Hand-over after the visit to the toy brand

The customer sells building toys online only. They want a wheel-legged robot kit for children from eight years: a small battery-driven robot that runs on four turning wheels made up of claw-like legs. The child builds it at home. They plan 40,000 a year.

It arrives by parcel as loose parts. Today most of their returns are kits with a snapped part, or kits that were built wrongly and never ran. The build must need only one small cross-head screwdriver, with no glue and no soldering. A broken leg end should be replaceable without a new robot.

What it must do:
- Run straight across a room at 0.25 m/s or more, and follow a hand held about 100 mm ahead. No remote, no phone. The child can see from the front that it is on.
- Climb onto a 20 mm book.
- Play for 1.5 hours on four AAA alkaline cells (IEC R03, 10.5 mm across, 44.5 mm long, 6 V together).

Limits when built:
- 200 mm long, 165 mm wide and 110 mm high at most, for the shelf box that they reuse.
- 500 g at most with cells.

What children do to it:
- Lean on the top with a hand: 100 N.
- Push the battery cover inward with a finger: 30 N.
- Push the end of a leg upward, or sideways toward the body: 30 N.
- Hold one wheel or two while it runs. Nothing may strip or overheat.
- Drop it from a table, 850 mm. The cells must stay inside.
- Put a cell in the wrong way round. That must do no harm.

It is used indoors, on wood, tile and carpet. EN 71-1 and EN 62115 apply, and the cells may be reached only with a tool. No wires may show outside.

**Design reasoning**

## What a 20 mm book asks of a wheel

The height limit allows wheels up to 110 mm. I take 96 mm over the treads. At the 500 g limit each wheel carries on average 0.5 × 9.81 / 4 = 1.23 N, so lifting its share over an edge takes at most 1.23 N × 48 mm = 0.059 N m.

A plain hard wheel doesn't get that far. With a friction of 0.3 it climbs by its own grip only where the edge touches within 17° of the bottom, which is 48 × (1 − cos 17°) = 2 mm. The rim therefore has to be broken. Each wheel is a cross of four arms, each ending in a curved claw, with openings of about 15 mm between one claw and the next that can catch an edge. Sprung or hinged claws would add dozens of small parts to lose, so the claws are rigid.

## Wheels that overlap

Two 96 mm wheels end to end would just fit into 200 mm, but the longer the wheelbase, the harder the wheels scrub sideways in a turn. I set the axles 80 mm apart. In side view the wheel circles then cross 48 − √(48² − 40²) = 21 mm above the floor, within about a millimetre of the belly there.

The wheels now overlap by 16 mm, so the rear pair must stand further out. The wheels are 17 mm thick and the rear ones are 19.1 mm further out on each side, which leaves 2.1 mm between them. This makes the robot 146 mm wide, and the width limit permits it.

## One motor a side

One motor with a steering linkage saves a motor but adds a joint that a child must adjust. Two motors steer by running the sides at different speeds, and both sides use the same gears.

The motors are size 130 for 6 V, at about 9,600 rpm under load. Three stages of 4 to 1 and one of 2.5 to 1 give 160 to 1, so the wheels turn at 60 rpm and the robot runs at 60 × π × 96 mm a minute = 0.30 m/s. A worm would be shorter, but it may waste more than half the torque in one mesh. Four spur meshes at 0.9 each keep 66% to the same point.

Three idlers join the front axle gear to the rear one. All five gears have a 20 mm pitch diameter, which fills the 80 mm exactly, and an odd number of idlers makes both wheels turn the same way. At its current limit the motor gives 1.8 mN m × 160 × 0.9⁵ = 0.17 N m at the front and, after two more meshes, 0.14 N m at the rear. Both exceed the 0.059 N m of the step.

## A child's grip on the wheel

A 30 N push at a claw tip, 43 mm from the axle, twists the wheel with up to 1.3 N m. On an axle gear of 10 mm pitch radius that is 129 N on one tooth. Electronics can't prevent this, so each axle gear is a slipping clutch. It turns freely on a round part of the axle, and a spring presses its hollows onto six bumps of a collar.

Lifted out, the spring gives 13 N. At 6.7 mm radius and 30° flanks this makes 13 × 6.7 × tan 30° = 50 N mm, and friction raises it to an estimated 0.075 N m greased and 0.12 N m dry. That is above the step's 0.059 N m and below the motor's peak.

With both wheels of a side held, the two clutches together may hold the motor. Each motor bridge is therefore limited to 0.55 A, and the controller shuts both down after 2 s above 0.4 A.

## Everything between two plates

A 130 motor is 25 mm long. Two frames with 25.2 mm between them hold both motors crosswise, one above the other, by the bosses at their ends. The battery box hangs between the same frames, low in the belly. Outside each frame stand the gears on 2 mm steel pins pressed into the plastic, and a gear case closes over them.

Each axle runs in two places: its head in the frame, and its collar in a drum of the case. The axles are steel with a 4 mm hexagon, because the rear wheel's middle hangs 28.5 mm outside its bearing.

## Wheels in halves

A knuckle 17 mm thick would sink and cool slowly if it were moulded solid. Each cross is split in the wheel's middle plane into two hollow halves with walls of about 1.5 mm. The claw ends are separate hollow pairs, held by two screws round a 6 mm tongue, so a snapped one is replaced alone.

In the wheel's plane, 30 N at the tip bends the tongue's neck to about 11 MPa. Sideways it is worse: 30 N × 35 mm on a section of 38 mm³ gives 28 MPa, if both halves bend as one. I expect yield near 45 N. But only the claw's screw post and sockets tie them to each other, with 0.1 to 0.15 mm of play all round: if they slide, the section halves, the stress is 55 MPa and yield comes near 23 N.

## Moulds for 40,000 a year

At this volume the plastic pieces are injection moulded. Shells, frames, cases, crosses and claws are ABS, which is tough in thin walls. Gears and collars are acetal, which runs well on greased steel. Faces have about 1° of draft. Most moulds simply open and shut; the two shells need a slide for the sunk panel in the tail. Left and right crosses and claws are mirror images and need their own cavities. The axles are cold-headed, and the battery contacts are stamped.

Motors, switch, infrared pair, lamps, plugs, pins, shims and screws are bought.

## A build that is hard to get wrong

One tapping screw, 2 × 6 mm, serves 66 places. Five M2 × 6 machine screws hold the wheels and the battery door. Pressing, soldering and the door's heat-set insert are factory work, and each clutch comes as one unit.

The three pairs of leads end in keyed plugs. The battery's has three poles and fits no motor socket. All leads stay inside the body, and none crosses a moving joint.

The order is: frames round motors and box; gears and clutches, which are greased; cases; face with its board; left shell, roof panel, right shell; cells and door; wheels last. For service, one screw frees a rear wheel; the front wheel behind it can then come off with its own screw. With the wheels off, four screws open the shells.

## Cells that stay in

The door hooks in at the rear with a tongue and closes with one captive screw. The tongue reaches more than 5 mm behind the shells, because in a fall the cells bow the door and draw the tongue back, by an estimated 4.5 mm. Lips beside each plus contact keep the flat end of a reversed cell off it, and the board has a reverse-polarity transistor. Neither stops a single cell reversed beside a spring: it can still close the circuit, and the other three then charge it. It may then leak or burst, so before release each cell must get a bay of its own, with its own spring and lipped plus contact. That lengthens box and door; whether the belly has room, and how far the door then bows in a fall, has to be worked out.

## Check against the brief

- **Size:** met, at 177 × 146 × 96 mm against 200 × 165 × 110 mm.
- **Mass:** estimated at about 0.4 kg; to be weighed.
- **Speed:** 0.30 m/s by calculation; to be tested on carpet. Running straight isn't shown: nothing measures the wheels' speeds, so unlike motors make it curve. It needs matched motors or a speed sensor a side.
- **20 mm book:** the greased clutch lifts about 0.075 / 0.048 = 1.6 N a wheel. The average is 1.2 N, but motors and face sit ahead of the front axle, so the front wheels' load has to be worked out; above 1.6 N they need a stiffer clutch spring. The catch of the claws is to be tested, and whether the front of the belly, 19 mm above the floor, clears the edge; if not, it must be raised.
- **Playing time:** 1.2 Ah / 0.35 A gives 3.4 h on paper, but small cells yield less at that drain; 1.5 h is to be tested.
- **Hand following and the light in front:** without lamps the windows in the face would stay dark, so four amber ones sit on the board, 3 mm behind the diffuser. At 3 mA each they take 12 mA. The light and the sensing range are to be tested.
- **100 N on top:** the roof panel sees about 10 MPa; the whole path down to the wheels is to be tested.
- **30 N on the battery cover:** the cells back it after a fraction of a millimetre; to be tested without cells.
- **30 N on a leg:** comfortable upward, at 11 MPa against a yield of about 42 MPa; not shown sideways, at 28 to 55 MPa. This is the weakest spot: the tongue's halves must be keyed together without play or thickened, then tested.
- **Held wheels:** one wheel slips its clutch. Two rely on the controller's software; to be tested.
- **Fall of 850 mm:** to be tested. The tongue has little more than a millimetre in hand.
- **Reversed cell:** missed. The lips guard the plus contacts, but a cell reversed beside a spring can be charged by the other three.
- **One screwdriver, no glue or solder:** met; all 71 screws have the same cross recess.
- **Replaceable leg end:** met, with two screws once the wheel is off. If the tongue snaps, the cross must be replaced too.
- **No visible wires, tool-only access to the cells:** met; the leads run inside the shells, and the door is screwed shut.
- **EN 71-1 and EN 62115:** to be tested, the latter once the reversed cell is dealt with.
- **40,000 a year:** the processes suit it, but each kind of claw half is needed 8 × 40,000 = 320,000 times a year; cavities and cycle times are still to be worked out.

Three traps remain for the builder. A left wheel also fits on the right, where its claws point the wrong way. The two motors can be swapped between the frames, and so can their plugs; without marks, only the lead colours tell them apart. The M2 screws look much like the tapping screws, so they come in their own bag. Against the first two traps, an L or R is sunk into each frame, each gear case and the outer cross of each wheel, and printed on the board beside each motor socket and on a sleeve round each motor's leads. Each motor's pinion goes through the frame with its own letter. The model still lacks the separate cell bays.

design.py (build123d, millimetres) builds the pieces and their assembly, and ends with product, the parts list, where each made piece names the folder of its shop programs. Its other words: bodies: what moves as one, the first standing still; joins: how the copies of a body hold; joints: a tree, each at 0 in the pose drawn; stops: copies that meet at the end of a range; couples: gears, screws, belts and cables; rolls: how it runs on the floor; springs: their two ends; cables: drawn only; order: each copy with the way it comes from, and how far; show: about six seconds of the product at work; along: threaded on before the wire is fixed; wobbles: wheels off centre; yearly: how many are made in a year; spec: the ratings, loads, sizes and flows of such a product; drives: what moves each axis. Part 1 of 2:

FILE: design.py
"""Wheel-leg robot kit: a faceted body on four crosses with a curved claw on each arm, driven by one motor and gear train a side."""

import math
from functools import cache

from build123d import *


# Pieces that are moulded sideways are drawn in side view: x toward the tail, y up from the axles, z out to the robot's left.
AXLE_HEIGHT = 48
AXLES = {"front": -40, "rear": 40}
TRACK = {"front": 45.4, "rear": 64.5}  # from the middle to each wheel's own middle plane
WALL = 1.5
DRAFT = 1
CORE_DRAFT = 0.7  # on ribs, posts and bores
WINDOW_DRAFT = 3  # on the edges of hidden openings
PLAY, FIT = 0.1, 0.15  # clearances: the least, and that of pegs, keys, slots and the ends of gears

# Tapping screws 2 x 6 and their bosses
SCREW_D, SCREW_L, SCREW_HEAD_D, SCREW_HEAD_H = 2, 6, 3.8, 1.66
PILOT_D, PASS_D, WELL_D, BOSS_D, TUBE_D = 1.6, 2.3, 4.3, 4, 6.6
SPIGOT, WELL_FLOOR, PILOT_DEPTH = 1.2, 2.6, 3.9  # from the parting between boss and well
PEG_D, PEG_BOSS_D = 2.4, 4.4

# Cross, drawn for its top arm
ARMS = 4
ARM_HALF, ARM_ROOM, ARM_END = 4.8, 3.3, 32.5
ARM_EDGE = [(7.4, 11.6), (7.1, 21), (6.3, ARM_END), (-3.6, ARM_END), (-7.6, 29.3), (-8.6, 25), (-10.6, 22)]
ARM_HOLLOW = [(6, 8.8), (5.7, 21), (4.9, 31.1), (-3.3, 30.6), (-6.6, 28.3), (-7.2, 24.5), (-8.4, 21.5)]
ARM_BEVEL, BEVEL_DROP = [(-8.6, 9), (-7.7, 26)], 1.7  # the crease along the leading edge
ARM_BOSS, BOSS_FOOT_R, BOSS_TOP_R, BOSS_TOP, BOSS_RING_R = (-2.3, 26), 6.3, 3.6, 6.75, 2.2
BOSS_CORE = [(0, ARM_ROOM), (4, ARM_ROOM), (2.6, 4.8), (0, 4.8)]
HUB_FOOT_R, HUB_TOP_R, HUB_LIP_R, HUB_FLOOR_R, HUB_TOP, HUB_FLOOR, HUB_WELL_D = 9.7, 7.4, 6.4, 5.3, 6.9, 5.3, 4.6
# The inner cross's tube holds 13 mm of the axle's hexagon. One end stands in a cup of the outer cross, where the axle bears at HUB_SEAT, the other in the collar
HUB_SEAT, HUB_TUBE_D, HUB_SPIGOT, HUB_CUP_D = 1.1, 7.8, 7, 10.4
PANEL_LINE = [(-6.5, 6), (-6.5, 13.2), (0, 14.1), (2.3, 7.5)]
GROOVE_W, GROOVE_DEPTH = 0.6, 0.45
CROSS_SCREW = (0, 14.1)
CROSS_PARTING = 0.4  # its boss reaches into the inner cross, which keeps the tip 0.5 off the floor

# Knuckle, moulded in one with its arm: boss, rod and quarter disc are only styled as a joint, and the claws are rigid legs
HEAD_SECTION = [(46.6, 0), (46.2, 4.6), (37.4, 8.5), (31, 5), (30.9, 0)]  # height and half thickness
HEAD_EDGE = [(-14.7, 45.3), (-13.7, 37), (-6, 31.4), (-2.3, 32), (6.7, 32), (6.7, 34.2)]
HEAD_HOLLOW = [(-13.1, 44), (-12.2, 37.8), (-5.6, 33.2), (-5.6, 44.8)]
ROOT_LINE = [(-0.5, 34.2), (-2.3, 34.6), (-3.5, 35.5), (-4, 37.3), (-4.3, 46.3)]  # where knuckle and tread meet
ROD, ROD_HALF, ROD_CHAMFER = [(-7.4, 28.2), (-5.4, 31.1), (-14, 38.2), (-16.7, 36.3), (-16.6, 35.2)], 4, 0.9
ROD_NOTCH, ROD_NOTCH_HALF = [(-17.5, 35.1), (-15.7, 35.3), (-15.8, 36.3), (-17.5, 36.4)], 1.5
DISC_ARC, DISC_HALF, DISC_CHAMFER = [(-14.7, 34.3), (-13.9, 27.8), (-9.6, 22.9)], 3, 0.5
DISC_ROOT = [(-7.5, 22.9), (-3, 32.8), (-13, 35.5)]  # inside arm and head
DISC_LINE = [(-12.9, 32.4), (-12, 28.2), (-8.7, 25.4)]
TONGUE, TONGUE_HALF = [(-5, 33.5), (6.3, 33.5), (6.3, 35), (9.5, 35), (9.5, 33.6), (14.5, 32.9), (15.5, 41.5), (5, 44.1), (-5, 44.3)], 3

# Tread: sections from root to tip, each with its back, ridge and belly as (x, y, half thickness)
TREAD = [((-5, 46.2, 4.6), (-5, 37.4, 8.5), (-5, 32.3, 5.8)),
         ((9.8, 45, 4.2), (8.5, 36.8, 7.4), (7.8, 32.1, 5)),
         ((25, 38.8, 3.1), (22.1, 32.6, 5.5), (20.6, 29.4, 3.5)),
         ((37.4, 27.2, 2.2), (35.1, 24.9, 3.5), (33.4, 23.2, 2))]
TREAD_WALL, TREAD_STEP = 1.3, 8
TREAD_RELIEF = [(TREAD_STEP, 35.1), (3.5, 35.1), (3.5, 34.25)]  # the gap over the end of the knuckle's ledge
TREAD_TIP = [(42, 31.9), (33.8, 23.7), (TREAD_STEP, 23.7)]  # a land of 1 mm blunts the inner corner and takes the gate
TREAD_RIBS = [((-1.9, 45.1), 0, 6), ((9.7, 43.9), -12, 5.6), ((20.9, 39.9), -27, 4.7), ((30.6, 33.2), -40, 3.8)]  # middle, lean, half length
RIB_SIZE, RIB_SLANT, STUD_CHAMFER = (2.05, 2.9), 22, 0.35
TREAD_SCREWS = [((-0.3, 38.5), TONGUE_HALF), ((22.5, 34.7), 0)]  # place and parting
TREAD_POCKETS = [[(-2.8, 36.4), (11, 36.4), (11, 34.2), (12.9, 34), (13.6, 41.6), (5, 43.8), (-3, 44)],  # over the tongue, behind its socket, and in the tip
                 [(15.2, 27), (16.8, 25), (21.7, 48), (17.6, 48)],
                 [(22.5, 24), (29, 20), (37, 31), (29.5, 41)]]

# Body: two shells that meet in the middle plane, seam
# Its sections: x, then roof edge, shoulder, hip and belly edge as (half width, height), and the bulge of the side
HULL = [(-92, (20.6, 36.4), (26.4, 27.4), (25.2, -19.5), (22.6, -28.6), 3.8),
        (-50, (21, 34.1), (29.8, 24.3), (28, -17.5), (22, -28.6), 2.4),
        (15, (19.4, 27.5), (29, 18.8), (27, -14.3), (19, -26.3), 1.8),
        (76, (15.4, 18.9), (25, 11.1), (23, -9.2), (15.7, -19.8), 1.3)]
ROOF_CROWN, BELLY_CROWN, ROOF_BULGE, CHAMFER_BULGE = 0.9, 0.45, 0.12, 0.35
NOSE_X, NOSE_R, NOSE_LEAN = -85.2, 110, 9.2
BROW, FACE_TOP, FACE_SHOULDER = (-72.5, 35.5, 20.8), (-87.6, 24.9, 21.2), (-85, 18.5, 28.3)
CHIN, JAW = (-79.7, -24.4, 23), (-72.8, -28.7, 22)
TAIL_X, TAIL_Y, TAIL_R, TAIL_DRAFT = 73.8, 7, 70, 1.5
TAIL_PANEL, TAIL_PANEL_DEPTH = [(0, 16.6), (13.5, 16.2), (18, 11.5), (19.5, 1), (18.3, -10), (12, -17.6), (0, -17.8)], 0.9
KEEL, KEEL_HALF = [(-29.3, -23), (-28.6, -32.3), (-25, -32.3), (-19.8, -31.7), (-18.7, -23)], 19.5
FRONT_WINDOW, FRONT_WINDOW_FROM = [(-61.4, 40), (-61.4, 20), (-65.2, 0), (-65.2, -24.1), (-63.2, -24.1), (-63, -26.4), (-28, -26.4), (-24.2, -11), (-25, 16), (-26.4, 32), (-26.4, 40)], 16.5
REAR_WINDOW, REAR_WINDOW_FROM = [(24.4, 32), (24.4, 26), (25.4, 17.8), (26.6, 3), (26.4, -9), (25, -19.3), (51, -16.4), (53.2, -7), (53.4, 3), (52.2, 14.3), (50.8, 23), (50.8, 32)], 13.2
SHOULDER_SLOT = [(-24, 22.6), (-22.4, 22.6), (-21.9, 28.3), (-23.5, 28.3)]  # in the right shell only
SHELL_SCREWS = [(60.5, 15.2), (58, -14), (-9, 23.5), (-70.6, -22.3)]
SHELL_DOWEL = (-75.5, 27.3)

# Roof panel, drawn from its seat on the roof
PANEL_AT, PANEL_SLOPE, PANEL_R = (-0.3, 29.65), 6.55, 200
PANEL_L, PANEL_FRONT_W, PANEL_REAR_W, PANEL_T = 43.4, 37, 34.4, 2.1
SLOT_L, SLOT_W, SLOT_X = 21, 2.6, 18.1
HOOK_W, HOOK_T, HOOK_DROP, HOOK_REACH = 10, 1.2, 1.3, 1.6

# Face, drawn with z forward from the nose and y up
FACE_EDGE = [(0, 23.9), (12, 23.2), (20.2, 21.2), (25.3, 15.5), (28.2, 5), (28, -5), (24.9, -13.5), (19.8, -17.7), (10, -18.3), (0, -18.5)]
FACE_SUNK, FACE_T = 0.8, 1.8
FACE_FLANGE = (45, 42.2, 1.2)  # width, height and middle
BRACKET_OUT, BRACKET_IN = [(11, 10.5), (13.5, 6.8), (15, 2.6)], [(9, 8.2), (10.9, 5.5), (12, 2.6)]
PIXEL, PIXEL_PITCH, PIXEL_COLUMNS, PIXEL_BOW = (1.7, 2.1), 4.6, [(17.6, 5), (21.1, 4), (24.7, 5)], 28
BADGE_R, BADGE_H, BADGE_BAR = 6.6, 0.6, 3.2
EYES, EYE_D = [(-5, -15.8), (5, -15.8)], 3.2
BAFFLE = (1.2, 6)  # thickness and length of the wall between them
LAMPS, LAMP = [(-14.5, -5), (14.5, -5), (-14.5, 5), (14.5, 5)], (3.5, 2.8, 1.9)  # between the brackets and the squares, so that both glow
BUTTON, BUTTON_PROUD, BUTTON_Y = [(-7.3, 21.2), (-6.6, 17), (-4.9, 13.6), (4.9, 13.6), (6.6, 17), (7.3, 21.2)], 1.2, 17.2
SWITCH_H, SWITCH_TRAVEL = 5, 0.25  # tactile switch 6 x 6 x 5
BUTTON_PLAY, OVERTRAVEL = 0.2, 0.2  # behind the face, and past the click until the cap's legs land on the board
BUTTON_LEG = (3.7, 5.7, 1.6)  # from and to, beside the switch, and thickness
DIFFUSER, DIFFUSER_T, DIFFUSER_LEG = (52.6, 23.4), 1.2, (18.5, 0)
BOARD_Z, BOARD_T, BOARD_W, BOARD_Y, BOARD_CORNER = -10, 1.6, 42, (-19.5, 22), 2
BOARD_SCREWS, BOARD_PEGS = [(17.3, 15.5), (-17.3, -14.8)], [(-17.3, 15.5), (17.3, -14.8)]
SOCKETS = {"battery": (0, -9), "left motor": (-8.3, -9), "right motor": (8.3, -9)}  # JST PH
POLES = {"battery": 3, "motor": 2}  # the battery's plug has an empty middle pole, so that it fits no motor socket
SOCKET, PLUG_H, POLE_PITCH = (1.9, 4.5, 6), 8, 2  # the length is added to that of the poles

# Gear case and frame
CASE_INSET, CASE_X = WALL + 0.25, (-66.7, 54.3)
FRAME_IN, FRAME_OUT = 12.6, 14
DRUM_R, DRUM_SHOULDER, DRUM_TOP_R, DRUM_TOP, DRUM_SUNK = 12.8, 33.3, 8, 36.7, 0.7
DISH_AT, DISH, DISH_SEAT, DISH_TOP, DISH_TILT, DISH_DEPTH = (-64.9, 12.7), (11.9, 17.9), 23.5, 29.7, 6, 2.8
DISH_BOSS = [((7.5, 9), 0), ((5.2, 6.1), 2.2)]
DISH_SCREW_Y, DISH_PEG_Y, DISH_SPIGOT = -7, 7, 2.5
DISH_POCKET = (DISH[0] + 0.4, DISH[1])  # with room for the stub of the dish's gate
DISH_PROP, DISH_PROP_D = (-71.2, -1.5), 2.6  # under the rim where it overhangs the case
STUDS, STUD_R = [((-26.3, 12.6), 32.5), ((25.4, 11.8), 30.8)], 4.4
FRONT_RIBS = dict(x=-50.2, pitch=6.3, width=4.6, rake=0.22, section=[(26.4, 22), (26.2, 29.5), (19.5, 32.3), (11.5, 32.6), (11.3, 22)])
REAR_RIBS = dict(x=32, pitch=6.3, width=3.5, rake=0, section=[(21.3, 16), (21.1, 26.4), (15, 29.4), (9, 29.8), (8.8, 16)])
LOW_BOSS, LOW_BOSS_R, LOW_BOSS_TOP = (-48.5, -19.7), 6.2, 29
CASE_PADS = [([(-62.5, -25.9), (-50, -25.9), (-50, -9), (-62.5, -9)], 20, 25.6),  # outline, foot and top: the block under the dish,
             ([(-54.2, -22), (-44, -19), (-42, -9), (-50, -4), (-58.6, -12)], 20, 27.6),  # the web from the low boss to the drum,
             ([(45.6, 8.6), (51.8, 8.6), (51.6, 13.3), (45.6, 13.3)], 20, 27.3)]  # and the tab behind the rear ribs
CASE_SCREWS = [(LOW_BOSS, 22), ((16, 16.3), 20), ((15, -15.5), 19)]  # place and parting
FRAME_SCREWS = [(-30, -7), (3, 21), (42, 16), (30, -5.5)]
FRAME_RIB, FRAME_STAYS = (1.1, 4), [(3, 25.6), (42, 20.8)]  # thickness and height; where the upper posts' ribs end under the roof

# Gear train of each side, 4 x 4 x 4 x 2.5 = 160 to 1
FINE, COARSE = 0.5, 0.8  # modules
PINION, WHEEL, ROW = 10, 40, 25  # teeth
SHIFT, THINNING = 0.4, 0.1  # in modules
# Shift, head and foot. The fine meshes of the compound gears have a contact ratio of 1.4, and keep 1.1 with all play taken up and 0.1 of moulding error
PINION_FORM, WHEEL_FORM = (SHIFT, 0.9, 1.35), (-SHIFT, 1.1, 1.25)
MOTOR_PINION_FORM = (0.3, 0.7, 1.35)  # smaller than the motor's front boss, so that it passes that boss's hole in the frame
RATIO = (WHEEL / PINION) ** 3 * ROW / PINION
GEAR_Z, GEAR_GAP, GEAR_FACE, FINAL_FACE, GEAR_H = 15.4, 0.6, 1.3, 2, 5  # the first wheel passes over the other motor's rear boss
GEAR_STEP = GEAR_FACE + GEAR_GAP
ROW_Z, ROW_FACE, ROW_STEP = GEAR_Z + 2 * GEAR_STEP + FINAL_FACE + GEAR_GAP, 3.2, 0.7  # each idler lies a step further in, as the body narrows
GATE_R, GATE_DIMPLE, WEB_RECESS = 3.4, (2.2, 0.45), (2.4, 7.4, 0.8)  # every gate's stub lies sunk: in a dimple (width, depth), or in the web (from, to, depth)
PIN_D, PIN_L, PIN_PROUD, PIN_END_ROOM = 2, 12, 2.2, 0.4
PIN_SEAT_D, PIN_GRIP = 1.97, 2.9
SLIM_BOSS_D, GEAR_BORE = 3.8, 2.1
MOTOR_D, MOTOR_FLATS, MOTOR_L, MOTOR_BOSS_D, MOTOR_BOSS_H, MOTOR_SHAFT_L = 20.1, 15.1, 25, 6.1, 1.6, 9  # motor size 130
MOTOR_REAR_D, MOTOR_REAR_H, MOTOR_STUB = 10, 2.3, 1.2  # the boss of its plastic end cap, and the shaft behind that
MOTOR_TAB = (4.5, -22.5, 0.8)  # across, along and height of its terminals
PINION_Z, PINION_H, PINION_BORE = 14.6, 4, 1.97  # reamed and pressed on the motor's plain shaft, where it holds six times the stall torque after creep


def toward(start, distance, angle):
    return start[0] + distance * math.cos(math.radians(angle)), start[1] + distance * math.sin(math.radians(angle))


IDLERS = [(k * COARSE * ROW, 0) for k in (-1, 0, 1)]
FINE_CENTRES = FINE * (PINION + WHEEL) / 2
MOTOR_CENTRES = FINE_CENTRES + FINE * (MOTOR_PINION_FORM[0] + WHEEL_FORM[0])
THIRD = toward(IDLERS[0], COARSE * ((PINION + ROW) / 2 + SHIFT), 90)
SECOND = toward(THIRD, FINE_CENTRES, 180)
FIRST = toward(SECOND, FINE_CENTRES, 170)
MOTORS = {1: toward(FIRST, MOTOR_CENTRES, 150), -1: toward(FIRST, MOTOR_CENTRES, 234)}  # left above, right below
SPANS = [*[(GEAR_Z + k * GEAR_STEP, GEAR_Z + k * GEAR_STEP + GEAR_H) for k in range(2)], (GEAR_Z + 2 * GEAR_STEP, ROW_Z + ROW_FACE + PLAY),
         *[(ROW_Z - k * ROW_STEP, ROW_Z - k * ROW_STEP + ROW_FACE) for k in range(len(IDLERS))]]  # where each gear begins and ends
PINS = [(at, top + PIN_PROUD - PIN_L) for at, (_, top) in zip((FIRST, SECOND, THIRD, *IDLERS), SPANS)]  # place and foot

# Axles and their safety clutches
END_PLAY = (0.2, 0.3)  # inward and outward
AXLE_AF, AXLE_LEAD_IN, AXLE_HEAD_D, AXLE_HEAD_H, AXLE_Z = 4, 0.2, 7, 2.4, 13.9
END_SCREW_D, END_SCREW_L, END_THREAD, END_CORE_D, END_DRILLED = 2, 6, 6, 1.6, 7.5  # M2
AXLE_GEAR_Z, AXLE_GEAR_FACE, AXLE_GEAR_BORE, GEAR_HUB_D, GEAR_HUB_H = ROW_Z - 0.5, 3.4, 5, 7.2, 2
CLUTCH_Z, CLUTCH_R, CLUTCH_T = AXLE_GEAR_Z + AXLE_GEAR_FACE, 8.7, 1.6
JOURNAL_D, JOURNAL_END = AXLE_GEAR_BORE - PLAY, CLUTCH_Z + GEAR_HUB_H + 0.2  # the gear slips on this round shank, and the collar is pressed against its end
BUMPS, BUMP_CIRCLE_R, BUMP_TOP_R, BUMP_H, BUMP_FLANK = 6, 6.7, 0.5, 0.6, 30
CLUTCH_SPRING = dict(wire=0.7, outer=6.8, active_coils=3, free_length=8.5)  # 11 N, and 13 N with the bumps lifted out
SHIM_D, SHIM_T, SHIM_SUNK = 10, 0.2, 0.6  # DIN 988, between the spring and the gear
SPRING_SEAT = AXLE_GEAR_Z + SHIM_SUNK - SHIM_T
COLLAR_R, COLLAR_CORE_D, COLLAR_LAND, COLLAR_GRIP = 5.35, 6.4, 6, 0.08  # its hexagon is so long, and so much smaller than the axle's

# Battery box, drawn from its mouth with x toward the tail and z up
BOX_AT, BOX_SLOPE, BOX_WALL, BOX_MOUTH = (4.5, -24.25), 3.4, 1.4, 0.4
CELL_D, CELL_L, CELL_NUB = 10.5, 44.5, (3.7, 1.2)  # IEC R03, AAA
CELL_Y, CELL_Z = 5.45, 5.6
CONTACT_T, CONTACT_H, CONTACT_GAP, LIP = 0.4, 10, 1.4, (1.1, 1)
PIP_D, PIP_H = 2, 0.7  # 0.55 under the lips: the shortest IEC nub, 0.8, reaches it, and a flat end doesn't
CELL_SPRING, CELL_SPRING_L = dict(wire=0.5, outer=5.5, active_coils=3.5, free_length=9), 5
CONTACT_X = CELL_L + (CELL_SPRING_L + PIP_H) / 2  # two cells lie end to end in each of two channels
BAY = (2 * (CONTACT_X + CONTACT_T), 21.9, 11)
LUGS, LUG_L = (-32, 28), 6
TAG_W, TAG_NECK, TAG_R, TAG_LEG, TAG_HOLE_D = 3.2, 1.25, 0.4, 4, 1.5  # the tag passes the box's roof and is folded over the end wall
TAG_SLOT = (CONTACT_X - FIT, CONTACT_X - FIT + 1, TAG_W / 2 + 2 * PLAY)  # from, to and half width
DOOR_X, DOOR_W, DOOR_GAP, DOOR_SCREW_X, DOOR_TONGUE = (-57.8, 53.5), 24, 0.3, -53.5, (10, 6.5)
DOOR_TONGUE_Z = (0.3, 1.1, 2.4)  # its underside at the root and at the tip, and its top; it stays behind the shells when a fall throws the cells on the door
DOOR_PAD = (41.5, 0.15)  # start and top of the thicker wall that ties the long ribs to the tongue, under the box's end
DOOR_LEDGE = [(51.7, -1), (55, -1), (55, 1.6), (54.7, 6.6), (53.2, 6.6), (51.7, 1.6)]  # a rib of each shell, hung on its screw's post, seats the door's rear end
LEDGE_Z, LEDGE_FROM = 0.25, DOOR_TONGUE[0] / 2 + 0.6
DOOR_RIBS, DOOR_BOSS_TOP, DOOR_SEAT = (-38, -14, 12, 36), 1.5, 0.2
DOOR_SPINES, SPINE_L, RIB_T = [(0, 3.1), (10.2, 2)], 89, 1.1  # place and top of the long ribs between and beside the cells
INSERT_D, INSERT_L, INSERT_BOSS_D = 3, 4, 6  # heat-set insert M2, drawn at the size of its hole, without the knurl that melts into it
RETAINER_D, RETAINER_T = 4.5, 0.5  # the washer that keeps the screw in the door
INSERT_Z = DOOR_BOSS_TOP + RETAINER_T


# ---------------------------------------------------------------- features that many pieces share

def inset(points, by):
    """A closed outline moved inward."""
    turn = math.copysign(1, sum(a[0] * b[1] - a[1] * b[0] for a, b in zip(points, points[1:] + points[:1])))
    out = []
    for a, b, c in zip(points[-1:] + points[:-1], points, points[1:] + points[:1]):
        m, n = (Vector(p[1] - q[1], q[0] - p[0]).normalized() * turn for p, q in ((a, b), (b, c)))
        out.append(tuple(Vector(b) + (m + n) * (by / (1 + m.dot(n))))[:2])
    return out


def outline(points, z=0, plane=Plane.XY):
    with BuildSketch(plane.offset(z), mode=Mode.PRIVATE) as sketch:
        with BuildLine():
            Polyline(*points, close=True)
        make_face()
    return sketch.sketch


def rise(height, angle):
    return abs(height) * math.tan(math.radians(angle))


def drafted(points, z0, z1, draft=DRAFT, mode=Mode.ADD, plane=Plane.XY):
    """An outline at z0, drawn to z1 with draft."""
    return loft([outline(points, z0, plane), outline(inset(points, rise(z1 - z0, draft)), z1, plane)], ruled=True, mode=mode)


def turned(profile, at=(0, 0), mode=Mode.ADD):
    """A profile of (radius, z), revolved about an upright axis."""
    return revolve(outline(profile, plane=Plane((*at, 0), (1, 0, 0), (0, -1, 0))), Axis((*at, 0), (0, 0, 1)), mode=mode)


def post(at, d, root, tip, draft=CORE_DRAFT, mode=Mode.ADD):
    """A round post, or the pin that cores a hole; d is at its tip."""
    return turned([(0, root), (d / 2 + rise(tip - root, draft), root), (d / 2, tip), (0, tip)], at, mode)


def hole(at, d, mouth, floor, lead_in=0.3, draft=CORE_DRAFT, mode=Mode.SUBTRACT):
    """A cored hole with a lead-in; d is at its mouth."""
    way = math.copysign(1, floor - mouth)
    return turned([(0, mouth), (d / 2 + lead_in, mouth), (d / 2, mouth + way * lead_in), (d / 2 - rise(floor - mouth - way * lead_in, draft), floor), (0, floor)], at, mode)


def peg(at, d, root, tip, lead_in=0.3, draft=CORE_DRAFT, mode=Mode.ADD):
    """A peg with a lead-in; d is at its root."""
    way = math.copysign(1, tip - root)
    end = d / 2 - rise(tip - root - way * lead_in, draft)
    return turned([(0, root), (d / 2, root), (end, tip - way * lead_in), (end - lead_in, tip), (0, tip)], at, mode)


def screw_well(at, parting, top, mode=Mode.SUBTRACT):
    """The bores of a screw well: the seat of the boss's spigot, the passing hole and the room for the head."""
    seat = BOSS_D / 2 + PLAY
    return turned([(0, parting - 1), (seat + 0.2, parting - 1), (seat + 0.2, parting), (seat, parting + 0.3), (seat, parting + SPIGOT), (PASS_D / 2, parting + SPIGOT),
                   (PASS_D / 2, parting + WELL_FLOOR), (WELL_D / 2, parting + WELL_FLOOR), (WELL_D / 2 + rise(top - parting, CORE_DRAFT), top), (0, top)], at, mode)


def rectangle(x0, x1, y0, y1):
    return [(x0, y0), (x1, y0), (x1, y1), (x0, y1)]


def strip(a, b, width):
    across = (Vector(b) - Vector(a)).normalized().rotate(Axis.Z, 90) * width / 2
    return [tuple(Vector(end) + across * side)[:2] for end, side in ((a, -1), (b, -1), (b, 1), (a, 1))]


def hexagon(across_flats):
    return [toward((0, 0), across_flats / math.sqrt(3), 60 * k) for k in range(6)]


def spun(point, angle, about=(0, 0)):
    return tuple(Vector(about) + (Vector(point) - Vector(about)).rotate(Axis.Z, angle))[:2]


def each_arm(points):
    return [[spun(p, 360 / ARMS * k) for p in points] for k in range(ARMS)]


def other_hand(part):
    with BuildPart() as mirrored:
        mirror(part, about=Plane.XY)
    return mirrored.part


STEM = rectangle(-1.6, -0.8, -2.5, 2.5)
LETTERS = {1: [STEM, rectangle(-1.6, 1.6, -2.5, -1.7)],  # L
           -1: [STEM, rectangle(-1.6, 1.6, 1.7, 2.5), rectangle(0.8, 1.6, 0, 2), rectangle(-1.6, 1.6, -0.3, 0.5), [(-0.5, 0), (0.5, 0), (1.7, -2.5), (0.7, -2.5)]]}  # R


def letter(side, at, z, out=1):
    """The side's L or R, sunk into a face that looks outward, or inward with out at -1. The right one is drawn reversed, as its piece is mirrored."""
    with BuildSketch(mode=Mode.PRIVATE) as sketch:
        for bar in LETTERS[side]:
            add(outline([(at[0] + side * out * x, at[1] + y) for x, y in bar]))
    extrude(sketch.sketch.moved(Pos(0, 0, z)), GROOVE_DEPTH, dir=(0, 0, -out), mode=Mode.SUBTRACT)


def coil(spring, length):
    with BuildPart() as tube:
        with BuildSketch():
            Circle(spring["outer"] / 2)
            Circle(spring["outer"] / 2 - spring["wire"], mode=Mode.SUBTRACT)
        extrude(amount=length)
    return tube.part


# ---------------------------------------------------------------- wheel-legs

CROSS_EDGE, CROSS_HOLLOW = sum(each_arm(ARM_EDGE), []), sum(each_arm(ARM_HOLLOW), [])


@cache
def head_hollow():
    with BuildPart() as hollow:
        extrude(outline(inset([(y, z or -3) for y, z in HEAD_SECTION], TREAD_WALL), -20, Plane.YZ), 30, dir=(1, 0, 0))
        drafted(HEAD_HOLLOW, 0, 10, mode=Mode.INTERSECT)
    return hollow.part


def knuckle():
    """The end of the top arm: head, rod, quarter disc and the tread's tongue."""
    with BuildPart() as disc:
        with BuildSketch():
            with BuildLine():
                ThreePointArc(*DISC_ARC)
                Polyline(DISC_ARC[-1], *DISC_ROOT, DISC_ARC[0])
            make_face()
        extrude(amount=DISC_HALF)
        chamfer(disc.edges().filter_by(GeomType.CIRCLE).sort_by(Axis.Z)[-1], DISC_CHAMFER)
        with BuildSketch(Plane.XY.offset(DISC_HALF)):
            with BuildLine():
                ThreePointArc(*DISC_LINE)
            trace(line_width=GROOVE_W)
        extrude(amount=-GROOVE_DEPTH, mode=Mode.SUBTRACT)
    with BuildPart() as end:
        extrude(outline(HEAD_SECTION, -20, Plane.YZ), 30, dir=(1, 0, 0))
        drafted(HEAD_EDGE + ROOT_LINE, 0, 10, CORE_DRAFT, Mode.INTERSECT)
        loft([outline(ROD), outline(inset(ROD, 0.05), ROD_HALF - 2 * ROD_CHAMFER), outline(inset(ROD, ROD_CHAMFER), ROD_HALF)], ruled=True)
        drafted(ROD_NOTCH, 0, ROD_NOTCH_HALF, WINDOW_DRAFT, Mode.SUBTRACT)
        add(disc.part)
        extrude(outline(TONGUE), TONGUE_HALF, dir=(0, 0, 1))
        add(head_hollow(), mode=Mode.SUBTRACT)
        post(TREAD_SCREWS[0][0], BOSS_D + 2 * FIT, 0, TONGUE_HALF, 0, Mode.SUBTRACT)
    return end.part


@cache
def cross_half():
    """What the outer and the inner cross have in common."""
    end = knuckle()
    with BuildPart() as cross:
        drafted(CROSS_EDGE, 0, ARM_HALF)
        (x0, y0), (x1, y1) = ARM_BEVEL
        for arm in range(ARMS):
            bevel = [[(x, y, ARM_HALF + 0.1), (x - 3.6, y + skew, ARM_HALF + 0.1), (x - 3.6, y + skew, ARM_HALF - 1.2 * BEVEL_DROP)] for x, y, skew in ((x0, y0, -1.9), (x1, y1, 0))]
            loft([Face(Wire.make_polygon(corners)).rotate(Axis.Z, 360 / ARMS * arm) for corners in bevel], ruled=True, mode=Mode.SUBTRACT)
        with BuildSketch(Plane.XY.offset(ARM_HALF)):
            with PolarLocations(0, ARMS):
                add(outline(PANEL_LINE))
                add(outline(inset(PANEL_LINE, GROOVE_W)), mode=Mode.SUBTRACT)
        extrude(amount=-GROOVE_DEPTH, mode=Mode.SUBTRACT)
        turned([(0, ARM_ROOM), (HUB_FOOT_R, ARM_ROOM), (HUB_FOOT_R, ARM_HALF), (HUB_TOP_R, HUB_TOP), (HUB_LIP_R, HUB_TOP), (HUB_FLOOR_R, HUB_FLOOR), (0, HUB_FLOOR)])
        with PolarLocations(0, ARMS):
            add(end)
        for at, in each_arm([ARM_BOSS]):
            ring, sunk = BOSS_RING_R + GROOVE_W, BOSS_TOP - GROOVE_DEPTH
            turned([(0, 2), (BOSS_FOOT_R, 2), (BOSS_FOOT_R, ARM_HALF), (BOSS_TOP_R, BOSS_TOP), (ring, BOSS_TOP), (ring, sunk), (BOSS_RING_R, sunk), (BOSS_RING_R, BOSS_TOP), (0, BOSS_TOP)], at)
            turned(BOSS_CORE, at, Mode.SUBTRACT)
        drafted(CROSS_HOLLOW, 0, ARM_ROOM, mode=Mode.SUBTRACT)
    return cross.part


@cache
def outer_cross(side):
    with BuildPart() as cross:
        add(cross_half())
        post((0, 0), HUB_CUP_D, ARM_ROOM + 0.2, -HUB_SEAT)
        hole((0, 0), HUB_TUBE_D + PLAY, -HUB_SEAT, HUB_SEAT)
        post((0, 0), HUB_WELL_D, HUB_TOP, HUB_SEAT + WALL, mode=Mode.SUBTRACT)
        hole((0, 0), PASS_D, HUB_SEAT, HUB_TOP)
        for screw, in each_arm([CROSS_SCREW]):
            post(screw, BOSS_D, ARM_ROOM + 0.2, -SPIGOT - CROSS_PARTING)
            hole(screw, PILOT_D, -SPIGOT - CROSS_PARTING, PILOT_DEPTH - CROSS_PARTING)
        letter(side, (3.6, 16.5), ARM_HALF)
    return cross.part


def make_left_outer_cross():
    return outer_cross(1)


@cache
def make_right_inner_cross():
    seat, mouth = 2 * PLAY - HUB_SEAT, HUB_FLOOR + HUB_SPIGOT
    with BuildPart() as cross:
        add(cross_half())
        peg((0, 0), HUB_TUBE_D, ARM_ROOM + 0.2, seat)
        peg((0, 0), HUB_TUBE_D, HUB_FLOOR, mouth)
        drafted(hexagon(AXLE_AF + PLAY / 2), seat, mouth, -0.55, Mode.SUBTRACT)  # snug at the axle's end; the collar centres the mouth
        turned([(0, mouth), (AXLE_AF * 0.68, mouth), (0, mouth - AXLE_AF * 0.68)], mode=Mode.SUBTRACT)
        for screw, in each_arm([CROSS_SCREW]):
            post(screw, TUBE_D - 0.3, ARM_ROOM + 0.2, CROSS_PARTING)
            screw_well(screw, CROSS_PARTING, HUB_TOP)
    return cross.part


def make_right_outer_cross():
    return other_hand(outer_cross(-1))


def make_left_inner_cross():
    return other_hand(make_right_inner_cross())


@cache
def claw_form(wall=0.0):
    """The tread's half, lofted through its six-sided sections; with a wall, the room inside it."""
    sections = []
    for back, ridge, belly in TREAD:
        foot, span = Vector(belly[:2]), Vector(back[:2]) - Vector(belly[:2])
        corners = [((Vector(p[:2]) - foot).dot(span.normalized()), p[2]) for p in (belly, ridge, back)]
        corners = [(-rise(belly[2] + 3, DRAFT), -3), *corners, (span.length + rise(back[2] + 3, DRAFT), -3)]
        sections.append(outline(inset(corners, wall), plane=Plane(foot, span, span.cross(Vector(0, 0, 1)))))
    with BuildPart() as form:
        loft(sections)
    return form.part


TREAD_ROOT = [(x + PLAY / 2, y + PLAY / 2) for x, y in ROOT_LINE]
TONGUE_SOCKET = inset(TONGUE, -PLAY)


@cache
def tread_room(screwed_from_here):
    with BuildPart() as room:
        for pocket in TREAD_POCKETS:
            drafted(pocket, -1, 9)
        add(claw_form(TREAD_WALL), mode=Mode.INTERSECT)
        post(TREAD_SCREWS[0][0], TUBE_D if screwed_from_here else BOSS_D + 1.2, 9, TONGUE_HALF, mode=Mode.SUBTRACT)
    return room.part


@cache
def tread_half(screwed_from_here):
    with BuildPart() as tread:
        add(claw_form())
        drafted([*TREAD_ROOT, (-4.3, 50), (42, 50), *TREAD_TIP, *TREAD_RELIEF], 0, 10, CORE_DRAFT, Mode.INTERSECT)
        for at, lean, half in TREAD_RIBS:
            foot = Plane.XY.moved(Location((*at, 0), (0, 0, lean)))
            with BuildSketch(foot):
                Ellipse(*RIB_SIZE)
            for high, less in ((half - STUD_CHAMFER, rise(half + 1, DRAFT)), (half, rise(half + 1, DRAFT) + STUD_CHAMFER)):
                with BuildSketch(foot.location * Location((0, 0, high), (-RIB_SLANT, 0, 0))):
                    Ellipse(RIB_SIZE[0] - less, (RIB_SIZE[1] - less) / math.cos(math.radians(RIB_SLANT)))
            loft(ruled=True)
        add(tread_room(screwed_from_here), mode=Mode.SUBTRACT)
        extrude(outline(TONGUE_SOCKET), TONGUE_HALF, dir=(0, 0, 1), mode=Mode.SUBTRACT)
        for at, parting in TREAD_SCREWS:
            if screwed_from_here:
                screw_well(at, parting, 10)
            else:
                peg(at, BOSS_D, parting, -parting - SPIGOT, draft=0.5)
                hole(at, PILOT_D, -parting - SPIGOT, PILOT_DEPTH + parting / 2)
    return tread.part


def make_left_outer_tread():
    return tread_half(False)


def make_right_inner_tread():
    return tread_half(True)


def make_right_outer_tread():
    return other_hand(tread_half(False))


def make_left_inner_tread():
    return other_hand(tread_half(True))


# ---------------------------------------------------------------- body shells and roof panel

FACE_PLANE = Plane((NOSE_X, 0, 0), x_dir=(0, 0, 1), z_dir=(-math.cos(math.radians(NOSE_LEAN)), -math.sin(math.radians(NOSE_LEAN)), 0))
PANEL_PLANE = Plane((*PANEL_AT, 0), x_dir=(*toward((0, 0), 1, -PANEL_SLOPE), 0), z_dir=(*toward((0, 0), 1, 90 - PANEL_SLOPE), 0))
BOX_PLANE = Plane((*BOX_AT, 0), x_dir=(*toward((0, 0), 1, BOX_SLOPE), 0), z_dir=(*toward((0, 0), 1, 90 + BOX_SLOPE), 0))


def in_side_view(plane, points):
    """Points (along, out) of the face's, the roof's or the box's plane as (x, y) of the side view."""
    along = plane.y_dir if plane is FACE_PLANE else plane.x_dir
    return [tuple(plane.origin + along * a + plane.z_dir * b)[:2] for a, b in points]


@cache
def trunk(wall):
    """The body's half, lofted through its eight-sided sections and set in by a wall."""
    with BuildPart() as form:
        for x, roof, shoulder, hip, belly, bulge in HULL:
            corners = inset([(-4, roof[1] + ROOF_CROWN * 1.1), roof, shoulder, hip, belly, (-4, belly[1] - BELLY_CROWN * 1.2)], wall)
            with BuildSketch(Plane.YZ.offset(x)):
                with BuildLine():
                    for a, b, sag in zip(corners, corners[1:] + corners[:1], (ROOF_BULGE, CHAMFER_BULGE, bulge, 0, 0, 0)):
                        SagittaArc(a[::-1], b[::-1], -sag) if sag else Line(a[::-1], b[::-1])
                make_face()
        loft()
    return form.part


def nose_barrel(behind, mode=Mode.INTERSECT, plane=Plane.XY):
    """All that lies behind the nose's curve, in the face's coordinates."""
    with Locations(plane.location * Location((0, 0, -NOSE_R), (90, 0, 0))):
        return Cylinder(NOSE_R - behind, 130, rotation=(0, 0, 0), mode=mode)


def facet(a, b, c, wall):
    """Cuts off what lies outside the plane through three corners."""
    normal = (Vector(b) - Vector(a)).cross(Vector(c) - Vector(a))
    split(bisect_by=Plane(a, z_dir=normal * math.copysign(1, normal.dot(Vector(a)))).offset(-wall), keep=Keep.BOTTOM)


@cache
def hull(wall=0.0):
    """The outside of a body half; with a wall, the room inside it."""
    tail, middle = TAIL_R - wall * (1 + TAIL_PANEL_DEPTH / WALL), (TAIL_X - TAIL_R, TAIL_Y)
    with BuildPart() as past_tail:
        drafted(rectangle(50, 90, -40, 40), -1, 40, 0)
        post(middle, 2 * (tail - rise(41, TAIL_DRAFT)), -2, 41, TAIL_DRAFT, Mode.SUBTRACT)
    with BuildPart() as form:
        add(trunk(wall))
        split(bisect_by=Plane.XY)
        nose_barrel(wall, plane=FACE_PLANE)
        facet(BROW, FACE_TOP, (BROW[0] - 0.4, BROW[1] + 0.4, 0), wall)
        facet(BROW, FACE_TOP, FACE_SHOULDER, wall)
        facet(CHIN, JAW, (JAW[0] - 0.5, JAW[1] - 0.4, 0), wall)
        add(past_tail.part, mode=Mode.SUBTRACT)
        drafted(inset(KEEL, wall), 0, KEEL_HALF - wall)
    return form.part


def curve(points, plane=Plane.XY):
    """A smooth outline, the same on both sides of the y axis."""
    with BuildSketch(plane, mode=Mode.PRIVATE) as sketch:
        with BuildLine():
            Spline(*points, tangents=((1, -0.02), (-1, 0.02)))
            mirror(about=Plane.YZ)
        make_face()
    return sketch.sketch


def oval(size, plane, grow=0.0):
    with BuildSketch(plane, mode=Mode.PRIVATE) as sketch:
        Ellipse(size[0] + grow, size[1] + grow)
    return sketch.sketch


@cache
def side_windows(grow=0.0):
    """What the shell leaves open for the gear case."""
    with BuildPart() as windows:
        drafted(inset(FRONT_WINDOW, -grow), FRONT_WINDOW_FROM - grow, 40, -DRAFT)
        drafted(inset(REAR_WINDOW, -grow), REAR_WINDOW_FROM - grow, 40, -DRAFT)
        loft([oval(DISH, Plane((*DISH_AT, z)), grow + 0.25 + rise(z - 20, CORE_DRAFT)) for z in (20, 40)], ruled=True)
        for at, _ in STUDS:
            post(at, 2 * (STUD_R + grow) + 0.4, 40, 22)
    return windows.part


HATCH = SLOT_X - SLOT_W / 2  # half the length of the roof's opening


@cache
def seam_openings():
    """The openings that the two shells share: face, roof hatch and battery door."""
    with BuildPart() as openings:
        extrude(curve(FACE_EDGE, FACE_PLANE.offset(2)), 9.5, dir=-FACE_PLANE.z_dir)
        for plane, x0, x1, half, depth in ((PANEL_PLANE, -HATCH - PLAY, HATCH + PLAY, HOOK_W / 2 + PLAY, 3), (BOX_PLANE, DOOR_X[0] - DOOR_GAP, DOOR_X[1] + DOOR_GAP, DOOR_W / 2 + DOOR_GAP, 7)):
            corners = [(x0 - rise(half, WINDOW_DRAFT), 0), (x0, -half), (x1, -half), (x1 + rise(half, WINDOW_DRAFT), 0), (x1, half), (x0, half)]
            extrude(outline(corners, 1.5, plane), depth + 1.5, dir=-plane.z_dir)
        drafted(in_side_view(BOX_PLANE, rectangle(DOOR_LEDGE[0][0] - 1, DOOR_X[1] + 3, LEDGE_Z, 3)), DOOR_W / 2 + 1, -1, CORE_DRAFT, Mode.SUBTRACT)
    return openings.part


@cache
def panel_seat():
    half = PANEL_L / 2 + PLAY
    with BuildPart() as seat:
        drafted(in_side_view(PANEL_PLANE, rectangle(-half, half, 0, 3)), 0, 22, -CORE_DRAFT)
    return seat.part


@cache
def tail_panel(reach=8):
    """The sunk panel in the tail."""
    edge = TAIL_PANEL + [(-x, y) for x, y in TAIL_PANEL[-2:0:-1]]
    floor = TAIL_R - TAIL_PANEL_DEPTH
    with BuildPart() as panel:
        sections = []
        for x, grow in ((TAIL_X - 7, -2.2), (TAIL_X + 1, 0.6), (TAIL_X + reach, 1.2)):
            with BuildSketch(Plane((x, 0, 0), (0, 0, -1), (1, 0, 0))) as section:
                add(outline(inset(edge, -grow)))
                fillet([v for v in section.vertices() if abs(v.X) > 1], 6 + grow)
        loft(ruled=True)
        post((TAIL_X - TAIL_R, TAIL_Y), 2 * (floor - rise(30, TAIL_DRAFT)), -30, 30, TAIL_DRAFT, Mode.SUBTRACT)
    return panel.part


@cache
def shell_half(screwed_from_here):
    with BuildPart() as room:
        add(hull(WALL))
        for at in SHELL_SCREWS:
            post(at, TUBE_D if screwed_from_here else BOSS_D - PLAY, 34, -1, mode=Mode.SUBTRACT)
        post(SHELL_DOWEL, PEG_BOSS_D if screwed_from_here else PEG_D + 0.8, 34, -1, mode=Mode.SUBTRACT)
        drafted(in_side_view(BOX_PLANE, DOOR_LEDGE), 26, LEDGE_FROM, 0.5, Mode.SUBTRACT)
    with BuildPart() as shell:
        add(hull())
        add(room.part, mode=Mode.SUBTRACT)
        add(side_windows(), mode=Mode.SUBTRACT)
        add(seam_openings(), mode=Mode.SUBTRACT)
        add(panel_seat(), mode=Mode.SUBTRACT)
        add(tail_panel(), mode=Mode.SUBTRACT)
        for at in SHELL_SCREWS:
            if screwed_from_here:
                screw_well(at, 0, 34)
            else:
                peg(at, BOSS_D - PLAY, 0, -SPIGOT)
                hole(at, PILOT_D, -SPIGOT, 7)
        if screwed_from_here:
            hole(SHELL_DOWEL, PEG_D + FIT, 0, 6)
            drafted(SHOULDER_SLOT, 20, 32, -DRAFT, Mode.SUBTRACT)
        else:
            peg(SHELL_DOWEL, PEG_D, 0, -2.8)
    return shell.part


def make_left_shell():
    return shell_half(False)


def make_right_shell():
    return other_hand(shell_half(True))


def make_roof_panel():
    with BuildPart() as panel:
        drafted([(-PANEL_L / 2, -PANEL_FRONT_W / 2), (PANEL_L / 2, -PANEL_REAR_W / 2), (PANEL_L / 2, PANEL_REAR_W / 2), (-PANEL_L / 2, PANEL_FRONT_W / 2)], 0, PANEL_T + 1, 2)
        with Locations(Location((0, 0, PANEL_T - PANEL_R), (0, 90, 0))):
            Cylinder(PANEL_R, 2 * PANEL_L, mode=Mode.INTERSECT)
        with Locations((-SLOT_X, 0), (SLOT_X, 0)):
            Box(SLOT_W, SLOT_L, 6, mode=Mode.SUBTRACT)
        low = -HOOK_DROP - HOOK_T
        with BuildSketch(Plane.XZ):  # a hook under each slot catches below the roof
            with BuildLine():
                Polyline((HATCH - HOOK_T - 0.1, 0.4), (HATCH - HOOK_T, low), (HATCH + HOOK_REACH, low), (HATCH + HOOK_REACH, -HOOK_DROP - 0.3), (HATCH + HOOK_REACH - 0.4, -HOOK_DROP),
                         (HATCH, -HOOK_DROP), (HATCH, 0.4), close=True)
            make_face()
            mirror(about=Plane.YZ)
        extrude(amount=HOOK_W / 2, both=True)
    return panel.part


# ---------------------------------------------------------------- face, button, diffuser and board

FACE_BACK = FACE_SUNK + FACE_T
DIFFUSER_BACK = FACE_BACK + PLAY + DIFFUSER_T


def light_windows(grow):
    """The two brackets and the two fields of squares that the lamps shine through."""
    with BuildSketch(mode=Mode.PRIVATE) as windows:
        out, into = [(x + grow, y + way * grow) for (x, y), way in zip(BRACKET_OUT, (1, 0, -1))], [(x - grow, y - grow) for x, y in BRACKET_IN]
        with BuildLine():
            ThreePointArc(*out)
            ThreePointArc(*into)
            Line(out[-1], into[-1])
            Polyline(out[0], (0, out[0][1]), (0, into[0][1]), into[0])
        make_face()
        mirror(about=Plane.XZ)
        wide, high = PIXEL[0] / 2 + grow, PIXEL[1] / 2 + grow
        for x, count in PIXEL_COLUMNS:
            for y in (PIXEL_PITCH * (k - (count - 1) / 2) for k in range(count)):
                add(outline([(x - (y + dy) ** 2 / PIXEL_BOW + dx, y + dy) for dx, dy in ((-wide, -high), (wide, -high), (wide, high), (-wide, high))]))
        mirror(about=Plane.YZ)
    return windows.sketch


def curved_plate(sketch, front, back):
    """A sketch cut from the nose's curve, between two depths."""
    with BuildPart() as plate:
        extrude(sketch.moved(Pos(0, 0, 4)), 16, dir=(0, 0, -1))
        nose_barrel(front)
        nose_barrel(back, Mode.SUBTRACT)
    return plate.part

def make_face_panel():
    with BuildSketch() as flange:
        with Locations((0, FACE_FLANGE[2])):
            RectangleRounded(*FACE_FLANGE[:2], 3)
    with BuildSketch() as badge:
        Circle(BADGE_R)
        with Locations((0, BADGE_BAR), (0, -BADGE_BAR)):
            Rectangle(2 * BADGE_R, 0.9, mode=Mode.SUBTRACT)
    with BuildPart() as posts:
        for at in BOARD_SCREWS + BOARD_PEGS:
            post(at, BOSS_D if at in BOARD_SCREWS else BOSS_D - 0.8, -2, BOARD_Z)
        for at in EYES:
            post(at, EYE_D + 2.4, -2, BOARD_Z + 3)  # tubes and a wall keep the emitter's light from the receiver
        (thick, long), y = BAFFLE, EYES[0][1]
        drafted(rectangle(-thick / 2, thick / 2, y - long / 2, y + long / 2), -2, BOARD_Z + 2 * PLAY, CORE_DRAFT)
        nose_barrel(FACE_BACK - 0.3)
    with BuildPart() as face:
        add(curved_plate(curve([(x and a, b) for (x, _), (a, b) in zip(FACE_EDGE, inset(FACE_EDGE, FIT))]), FACE_SUNK, FACE_BACK))
        add(curved_plate(flange.sketch, WALL + PLAY / 2, FACE_BACK))
        add(curved_plate(badge.sketch, FACE_SUNK - BADGE_H, FACE_BACK))
        add(posts.part)
        extrude(light_windows(0), 8, dir=(0, 0, -1), mode=Mode.SUBTRACT)
        extrude(outline(inset(BUTTON, -2 * PLAY)), 8, dir=(0, 0, -1), mode=Mode.SUBTRACT)
        for at in EYES:
            post(at, EYE_D, BOARD_Z, 0, mode=Mode.SUBTRACT)
        for at in BOARD_SCREWS:
            hole(at, PILOT_D, BOARD_Z, BOARD_Z + 5.6)
        for at in BOARD_PEGS:
            peg(at, SCREW_D, BOARD_Z, BOARD_Z - BOARD_T - 0.6)
    return face.part


BUTTON_STEM, BUTTON_BACK = BOARD_Z + SWITCH_H, FACE_BACK + BUTTON_PLAY + 1


def make_button():
    with BuildPart() as button:
        drafted(inset(BUTTON, -0.05), -4.4, 1)
        nose_barrel(FACE_SUNK - BUTTON_PROUD)
        add(curved_plate(outline(inset(BUTTON, -1)), FACE_BACK + BUTTON_PLAY, BUTTON_BACK + 0.4))
        nose_barrel(BUTTON_BACK, Mode.SUBTRACT)
        drafted(inset(BUTTON, 1.2), -4.6, -1.2, mode=Mode.SUBTRACT)  # cored from behind
        post((0, BUTTON_Y), 2.2, -1.2, BUTTON_STEM)
        near, far, thick = BUTTON_LEG
        for side in (-1, 1):
            drafted(rectangle(side * near, side * far, BUTTON_Y - thick / 2, BUTTON_Y + thick / 2), -1, BOARD_Z + SWITCH_TRAVEL + OVERTRAVEL, CORE_DRAFT)
    return button.part


def make_light_diffuser():
    with BuildSketch() as sheet:
        RectangleRounded(*DIFFUSER, 3)
    with BuildPart() as legs:
        for side in (-1, 1):
            post((side * DIFFUSER_LEG[0], DIFFUSER_LEG[1]), 2, -3, BOARD_Z)
        nose_barrel(FACE_BACK + 0.5)
    with BuildPart() as diffuser:
        add(curved_plate(sheet.sketch, FACE_BACK + PLAY, DIFFUSER_BACK))
        add(curved_plate(light_windows(-FIT), FACE_SUNK + PLAY, FACE_BACK + 0.5))
        add(legs.part)
    return diffuser.part


def make_control_board():
    with BuildPart() as board:
        with BuildSketch():
            with Locations((0, sum(BOARD_Y) / 2)):
                RectangleRounded(BOARD_W, BOARD_Y[1] - BOARD_Y[0], BOARD_CORNER)
            with Locations(*BOARD_SCREWS, *BOARD_PEGS):
                Circle(1.1, mode=Mode.SUBTRACT)
        extrude(amount=BOARD_T)
    return board.part


# ---------------------------------------------------------------- gear cases and frames

@cache
def case_form(wall=0.0):
    """The gear case with its two axle drums; with a wall, the room inside it."""
    with BuildPart() as form:
        add(trunk(CASE_INSET + wall))
        drafted(rectangle(CASE_X[0] + wall, CASE_X[1] - wall, -40, 40), FRAME_IN, 40, mode=Mode.INTERSECT)
        for x in AXLES.values():
            turned([(0, 20), (DRUM_R - wall + 0.2, 20), (DRUM_R - wall, DRUM_SHOULDER - wall / 2), (DRUM_TOP_R - wall / 3, DRUM_TOP - wall), (0, DRUM_TOP - wall)], (x, 0))
    return form.part


def dish_seat(grow=0.0, mode=Mode.SUBTRACT):
    loft([oval(DISH_POCKET, Plane((*DISH_AT, z)), grow + 0.25 + rise(z - DISH_SEAT, WINDOW_DRAFT)) for z in (DISH_SEAT - grow, 40)], ruled=True, mode=mode)


def shell_post_hole(side, grow=0.0, mode=Mode.SUBTRACT):
    post(SHELL_SCREWS[2], (BOSS_D if side > 0 else TUBE_D) + 0.8 + 2 * grow, 34, FRAME_IN - 0.1, WINDOW_DRAFT, mode)


DISH_SCREW, DISH_PEG = ((DISH_AT[0], DISH_AT[1] + y) for y in (DISH_SCREW_Y, DISH_PEG_Y))
DISH_SCREW_Z = DISH_SEAT - DISH_SPIGOT - WALL


@cache
def gear_case(side):
    with BuildPart() as room:
        add(case_form(WALL))
        for x in AXLES.values():
            post((x, 0), 2 * (COLLAR_R + WALL), DRUM_TOP, CLUTCH_Z + CLUTCH_T + END_PLAY[1], mode=Mode.SUBTRACT)
        for (at, _), (_, top) in zip(PINS, SPANS):
            post(at, BOSS_D, 33, top + FIT, mode=Mode.SUBTRACT)
        for at, parting in CASE_SCREWS:
            post(at, TUBE_D, 33, parting, mode=Mode.SUBTRACT)
        dish_seat(WALL)
    with BuildPart() as case:
        add(case_form())
        post(LOW_BOSS, 2 * LOW_BOSS_R, 19, LOW_BOSS_TOP, DRAFT)
        for pad in CASE_PADS:
            drafted(*pad)
        for ribs in (FRONT_RIBS, REAR_RIBS):
            top = ribs["section"][0][0]
            for k in range(3):
                flanks = [[(ribs["x"] + k * ribs["pitch"] + ribs["rake"] * (top - y) + way * (ribs["width"] / 2 - rise(z - FRAME_OUT, DRAFT)), y, z) for y, z in ribs["section"]] for way in (-1, 1)]
                loft([Face(Wire.make_polygon(flank)) for flank in flanks], ruled=True)
        for at, top in STUDS:
            turned([(0, 25), (STUD_R + 0.1, 25), (STUD_R, top - 0.6), (STUD_R - 0.8, top), (STUD_R - 1.5, top), (STUD_R - 2, top - 1.2), (0, top - 1.2)], at)
            with Locations((*at, top - 1.2)):
                Box(2 * STUD_R - 3.4, 1.4, 1.2)
        add(room.part, mode=Mode.SUBTRACT)
        split(bisect_by=Plane.XY.offset(FRAME_OUT))
        for x in AXLES.values():
            bore = COLLAR_R + PLAY
            turned([(0, CLUTCH_Z), (bore + 0.7, CLUTCH_Z + CLUTCH_T - 0.2), (bore, CLUTCH_Z + CLUTCH_T + 0.5), (bore - 0.1, DRUM_TOP - DRUM_SUNK), (DRUM_TOP_R - 1.1, DRUM_TOP - DRUM_SUNK), (DRUM_TOP_R - 0.9, DRUM_TOP), (0, DRUM_TOP)], (x, 0), Mode.SUBTRACT)
        turned([(0, LOW_BOSS_TOP), (LOW_BOSS_R - 1.4, LOW_BOSS_TOP), (LOW_BOSS_R - 2.2, LOW_BOSS_TOP - 2), (0, LOW_BOSS_TOP - 2)], LOW_BOSS, Mode.SUBTRACT)
        for (at, foot), (_, top) in zip(PINS, SPANS):
            hole(at, PIN_D + (2 * FIT if at in IDLERS else FIT), top + FIT, foot + PIN_L + PIN_END_ROOM, lead_in=0.4)  # the far, coarse gears' pins have room for shrinkage
        post(MOTORS[side], PIN_D + 1.4, PINION_Z, FRAME_IN + MOTOR_SHAFT_L + 1, mode=Mode.SUBTRACT)  # room for the end of the motor's shaft
        for at, parting in CASE_SCREWS:
            screw_well(at, parting, 34)
        dish_seat()
        post(DISH_PEG, PEG_BOSS_D, FRAME_OUT, DISH_SEAT)
        hole(DISH_PEG, PEG_D + FIT, DISH_SEAT, FRAME_OUT + 3)
        post(DISH_SCREW, TUBE_D, FRAME_OUT, DISH_SEAT)
        hole(DISH_SCREW, BOSS_D + 2 * PLAY, DISH_SEAT, DISH_SEAT - DISH_SPIGOT)
        post(DISH_SCREW, WELL_D, FRAME_OUT, DISH_SCREW_Z, mode=Mode.SUBTRACT)
        post(DISH_SCREW, PASS_D, DISH_SCREW_Z, DISH_SEAT, mode=Mode.SUBTRACT)
        shell_post_hole(side)
        letter(side, (-59, -22.5), CASE_PADS[0][2])  # on the block under the dish, in sight as the wheels go on
    return case.part


def make_left_gear_case():
    return gear_case(1)


def make_right_gear_case():
    return other_hand(gear_case(-1))


def dish_form(wall):
    """The dished side insert, drawn from its seat; with a wall, the room under it."""
    rim = Plane.XY.offset(DISH_TOP - DISH_SEAT).rotated((-DISH_TILT, 0, 0))
    with BuildPart() as form:
        loft([oval(DISH, Plane.XY, 0.15 - wall), oval(DISH, rim.offset(-wall), -wall - 0.05)], ruled=True)
        loft([oval(DISH, rim.offset(0.2 - wall), -0.9), oval(DISH_BOSS[0][0], rim.offset(-DISH_DEPTH - wall), 0.6 + wall / 5)], ruled=True, mode=Mode.SUBTRACT)
        loft([oval(size, rim.offset(high - DISH_DEPTH - wall - 0.2), -wall / 2) for size, high in DISH_BOSS], ruled=True)
        size, high = DISH_BOSS[1]
        if not wall:
            loft([oval(size, rim.offset(high - DISH_DEPTH - down), -grow) for down, grow in ((0, 0.7), (0.7, 1.3))], ruled=True, mode=Mode.SUBTRACT)
    return form.part


def make_side_dish():
    with BuildPart() as room:
        add(dish_form(WALL))
        post((0, DISH_PEG_Y), PEG_D + 0.6, 7, 0, mode=Mode.SUBTRACT)
        post((0, DISH_SCREW_Y), BOSS_D, 7, 0, mode=Mode.SUBTRACT)
    with BuildPart() as dish:
        add(dish_form(0))
        add(room.part, mode=Mode.SUBTRACT)
        peg((0, DISH_PEG_Y), PEG_D, 0, -DISH_SPIGOT)
        peg((0, DISH_SCREW_Y), BOSS_D, 0, -DISH_SPIGOT)
        hole((0, DISH_SCREW_Y), PILOT_D, -DISH_SPIGOT, DISH_SCREW_Z + SCREW_L + 0.7 - DISH_SEAT)
    return dish.part


BOX = tuple(size + count * BOX_WALL for size, count in zip(BAY, (2, 2, 1)))
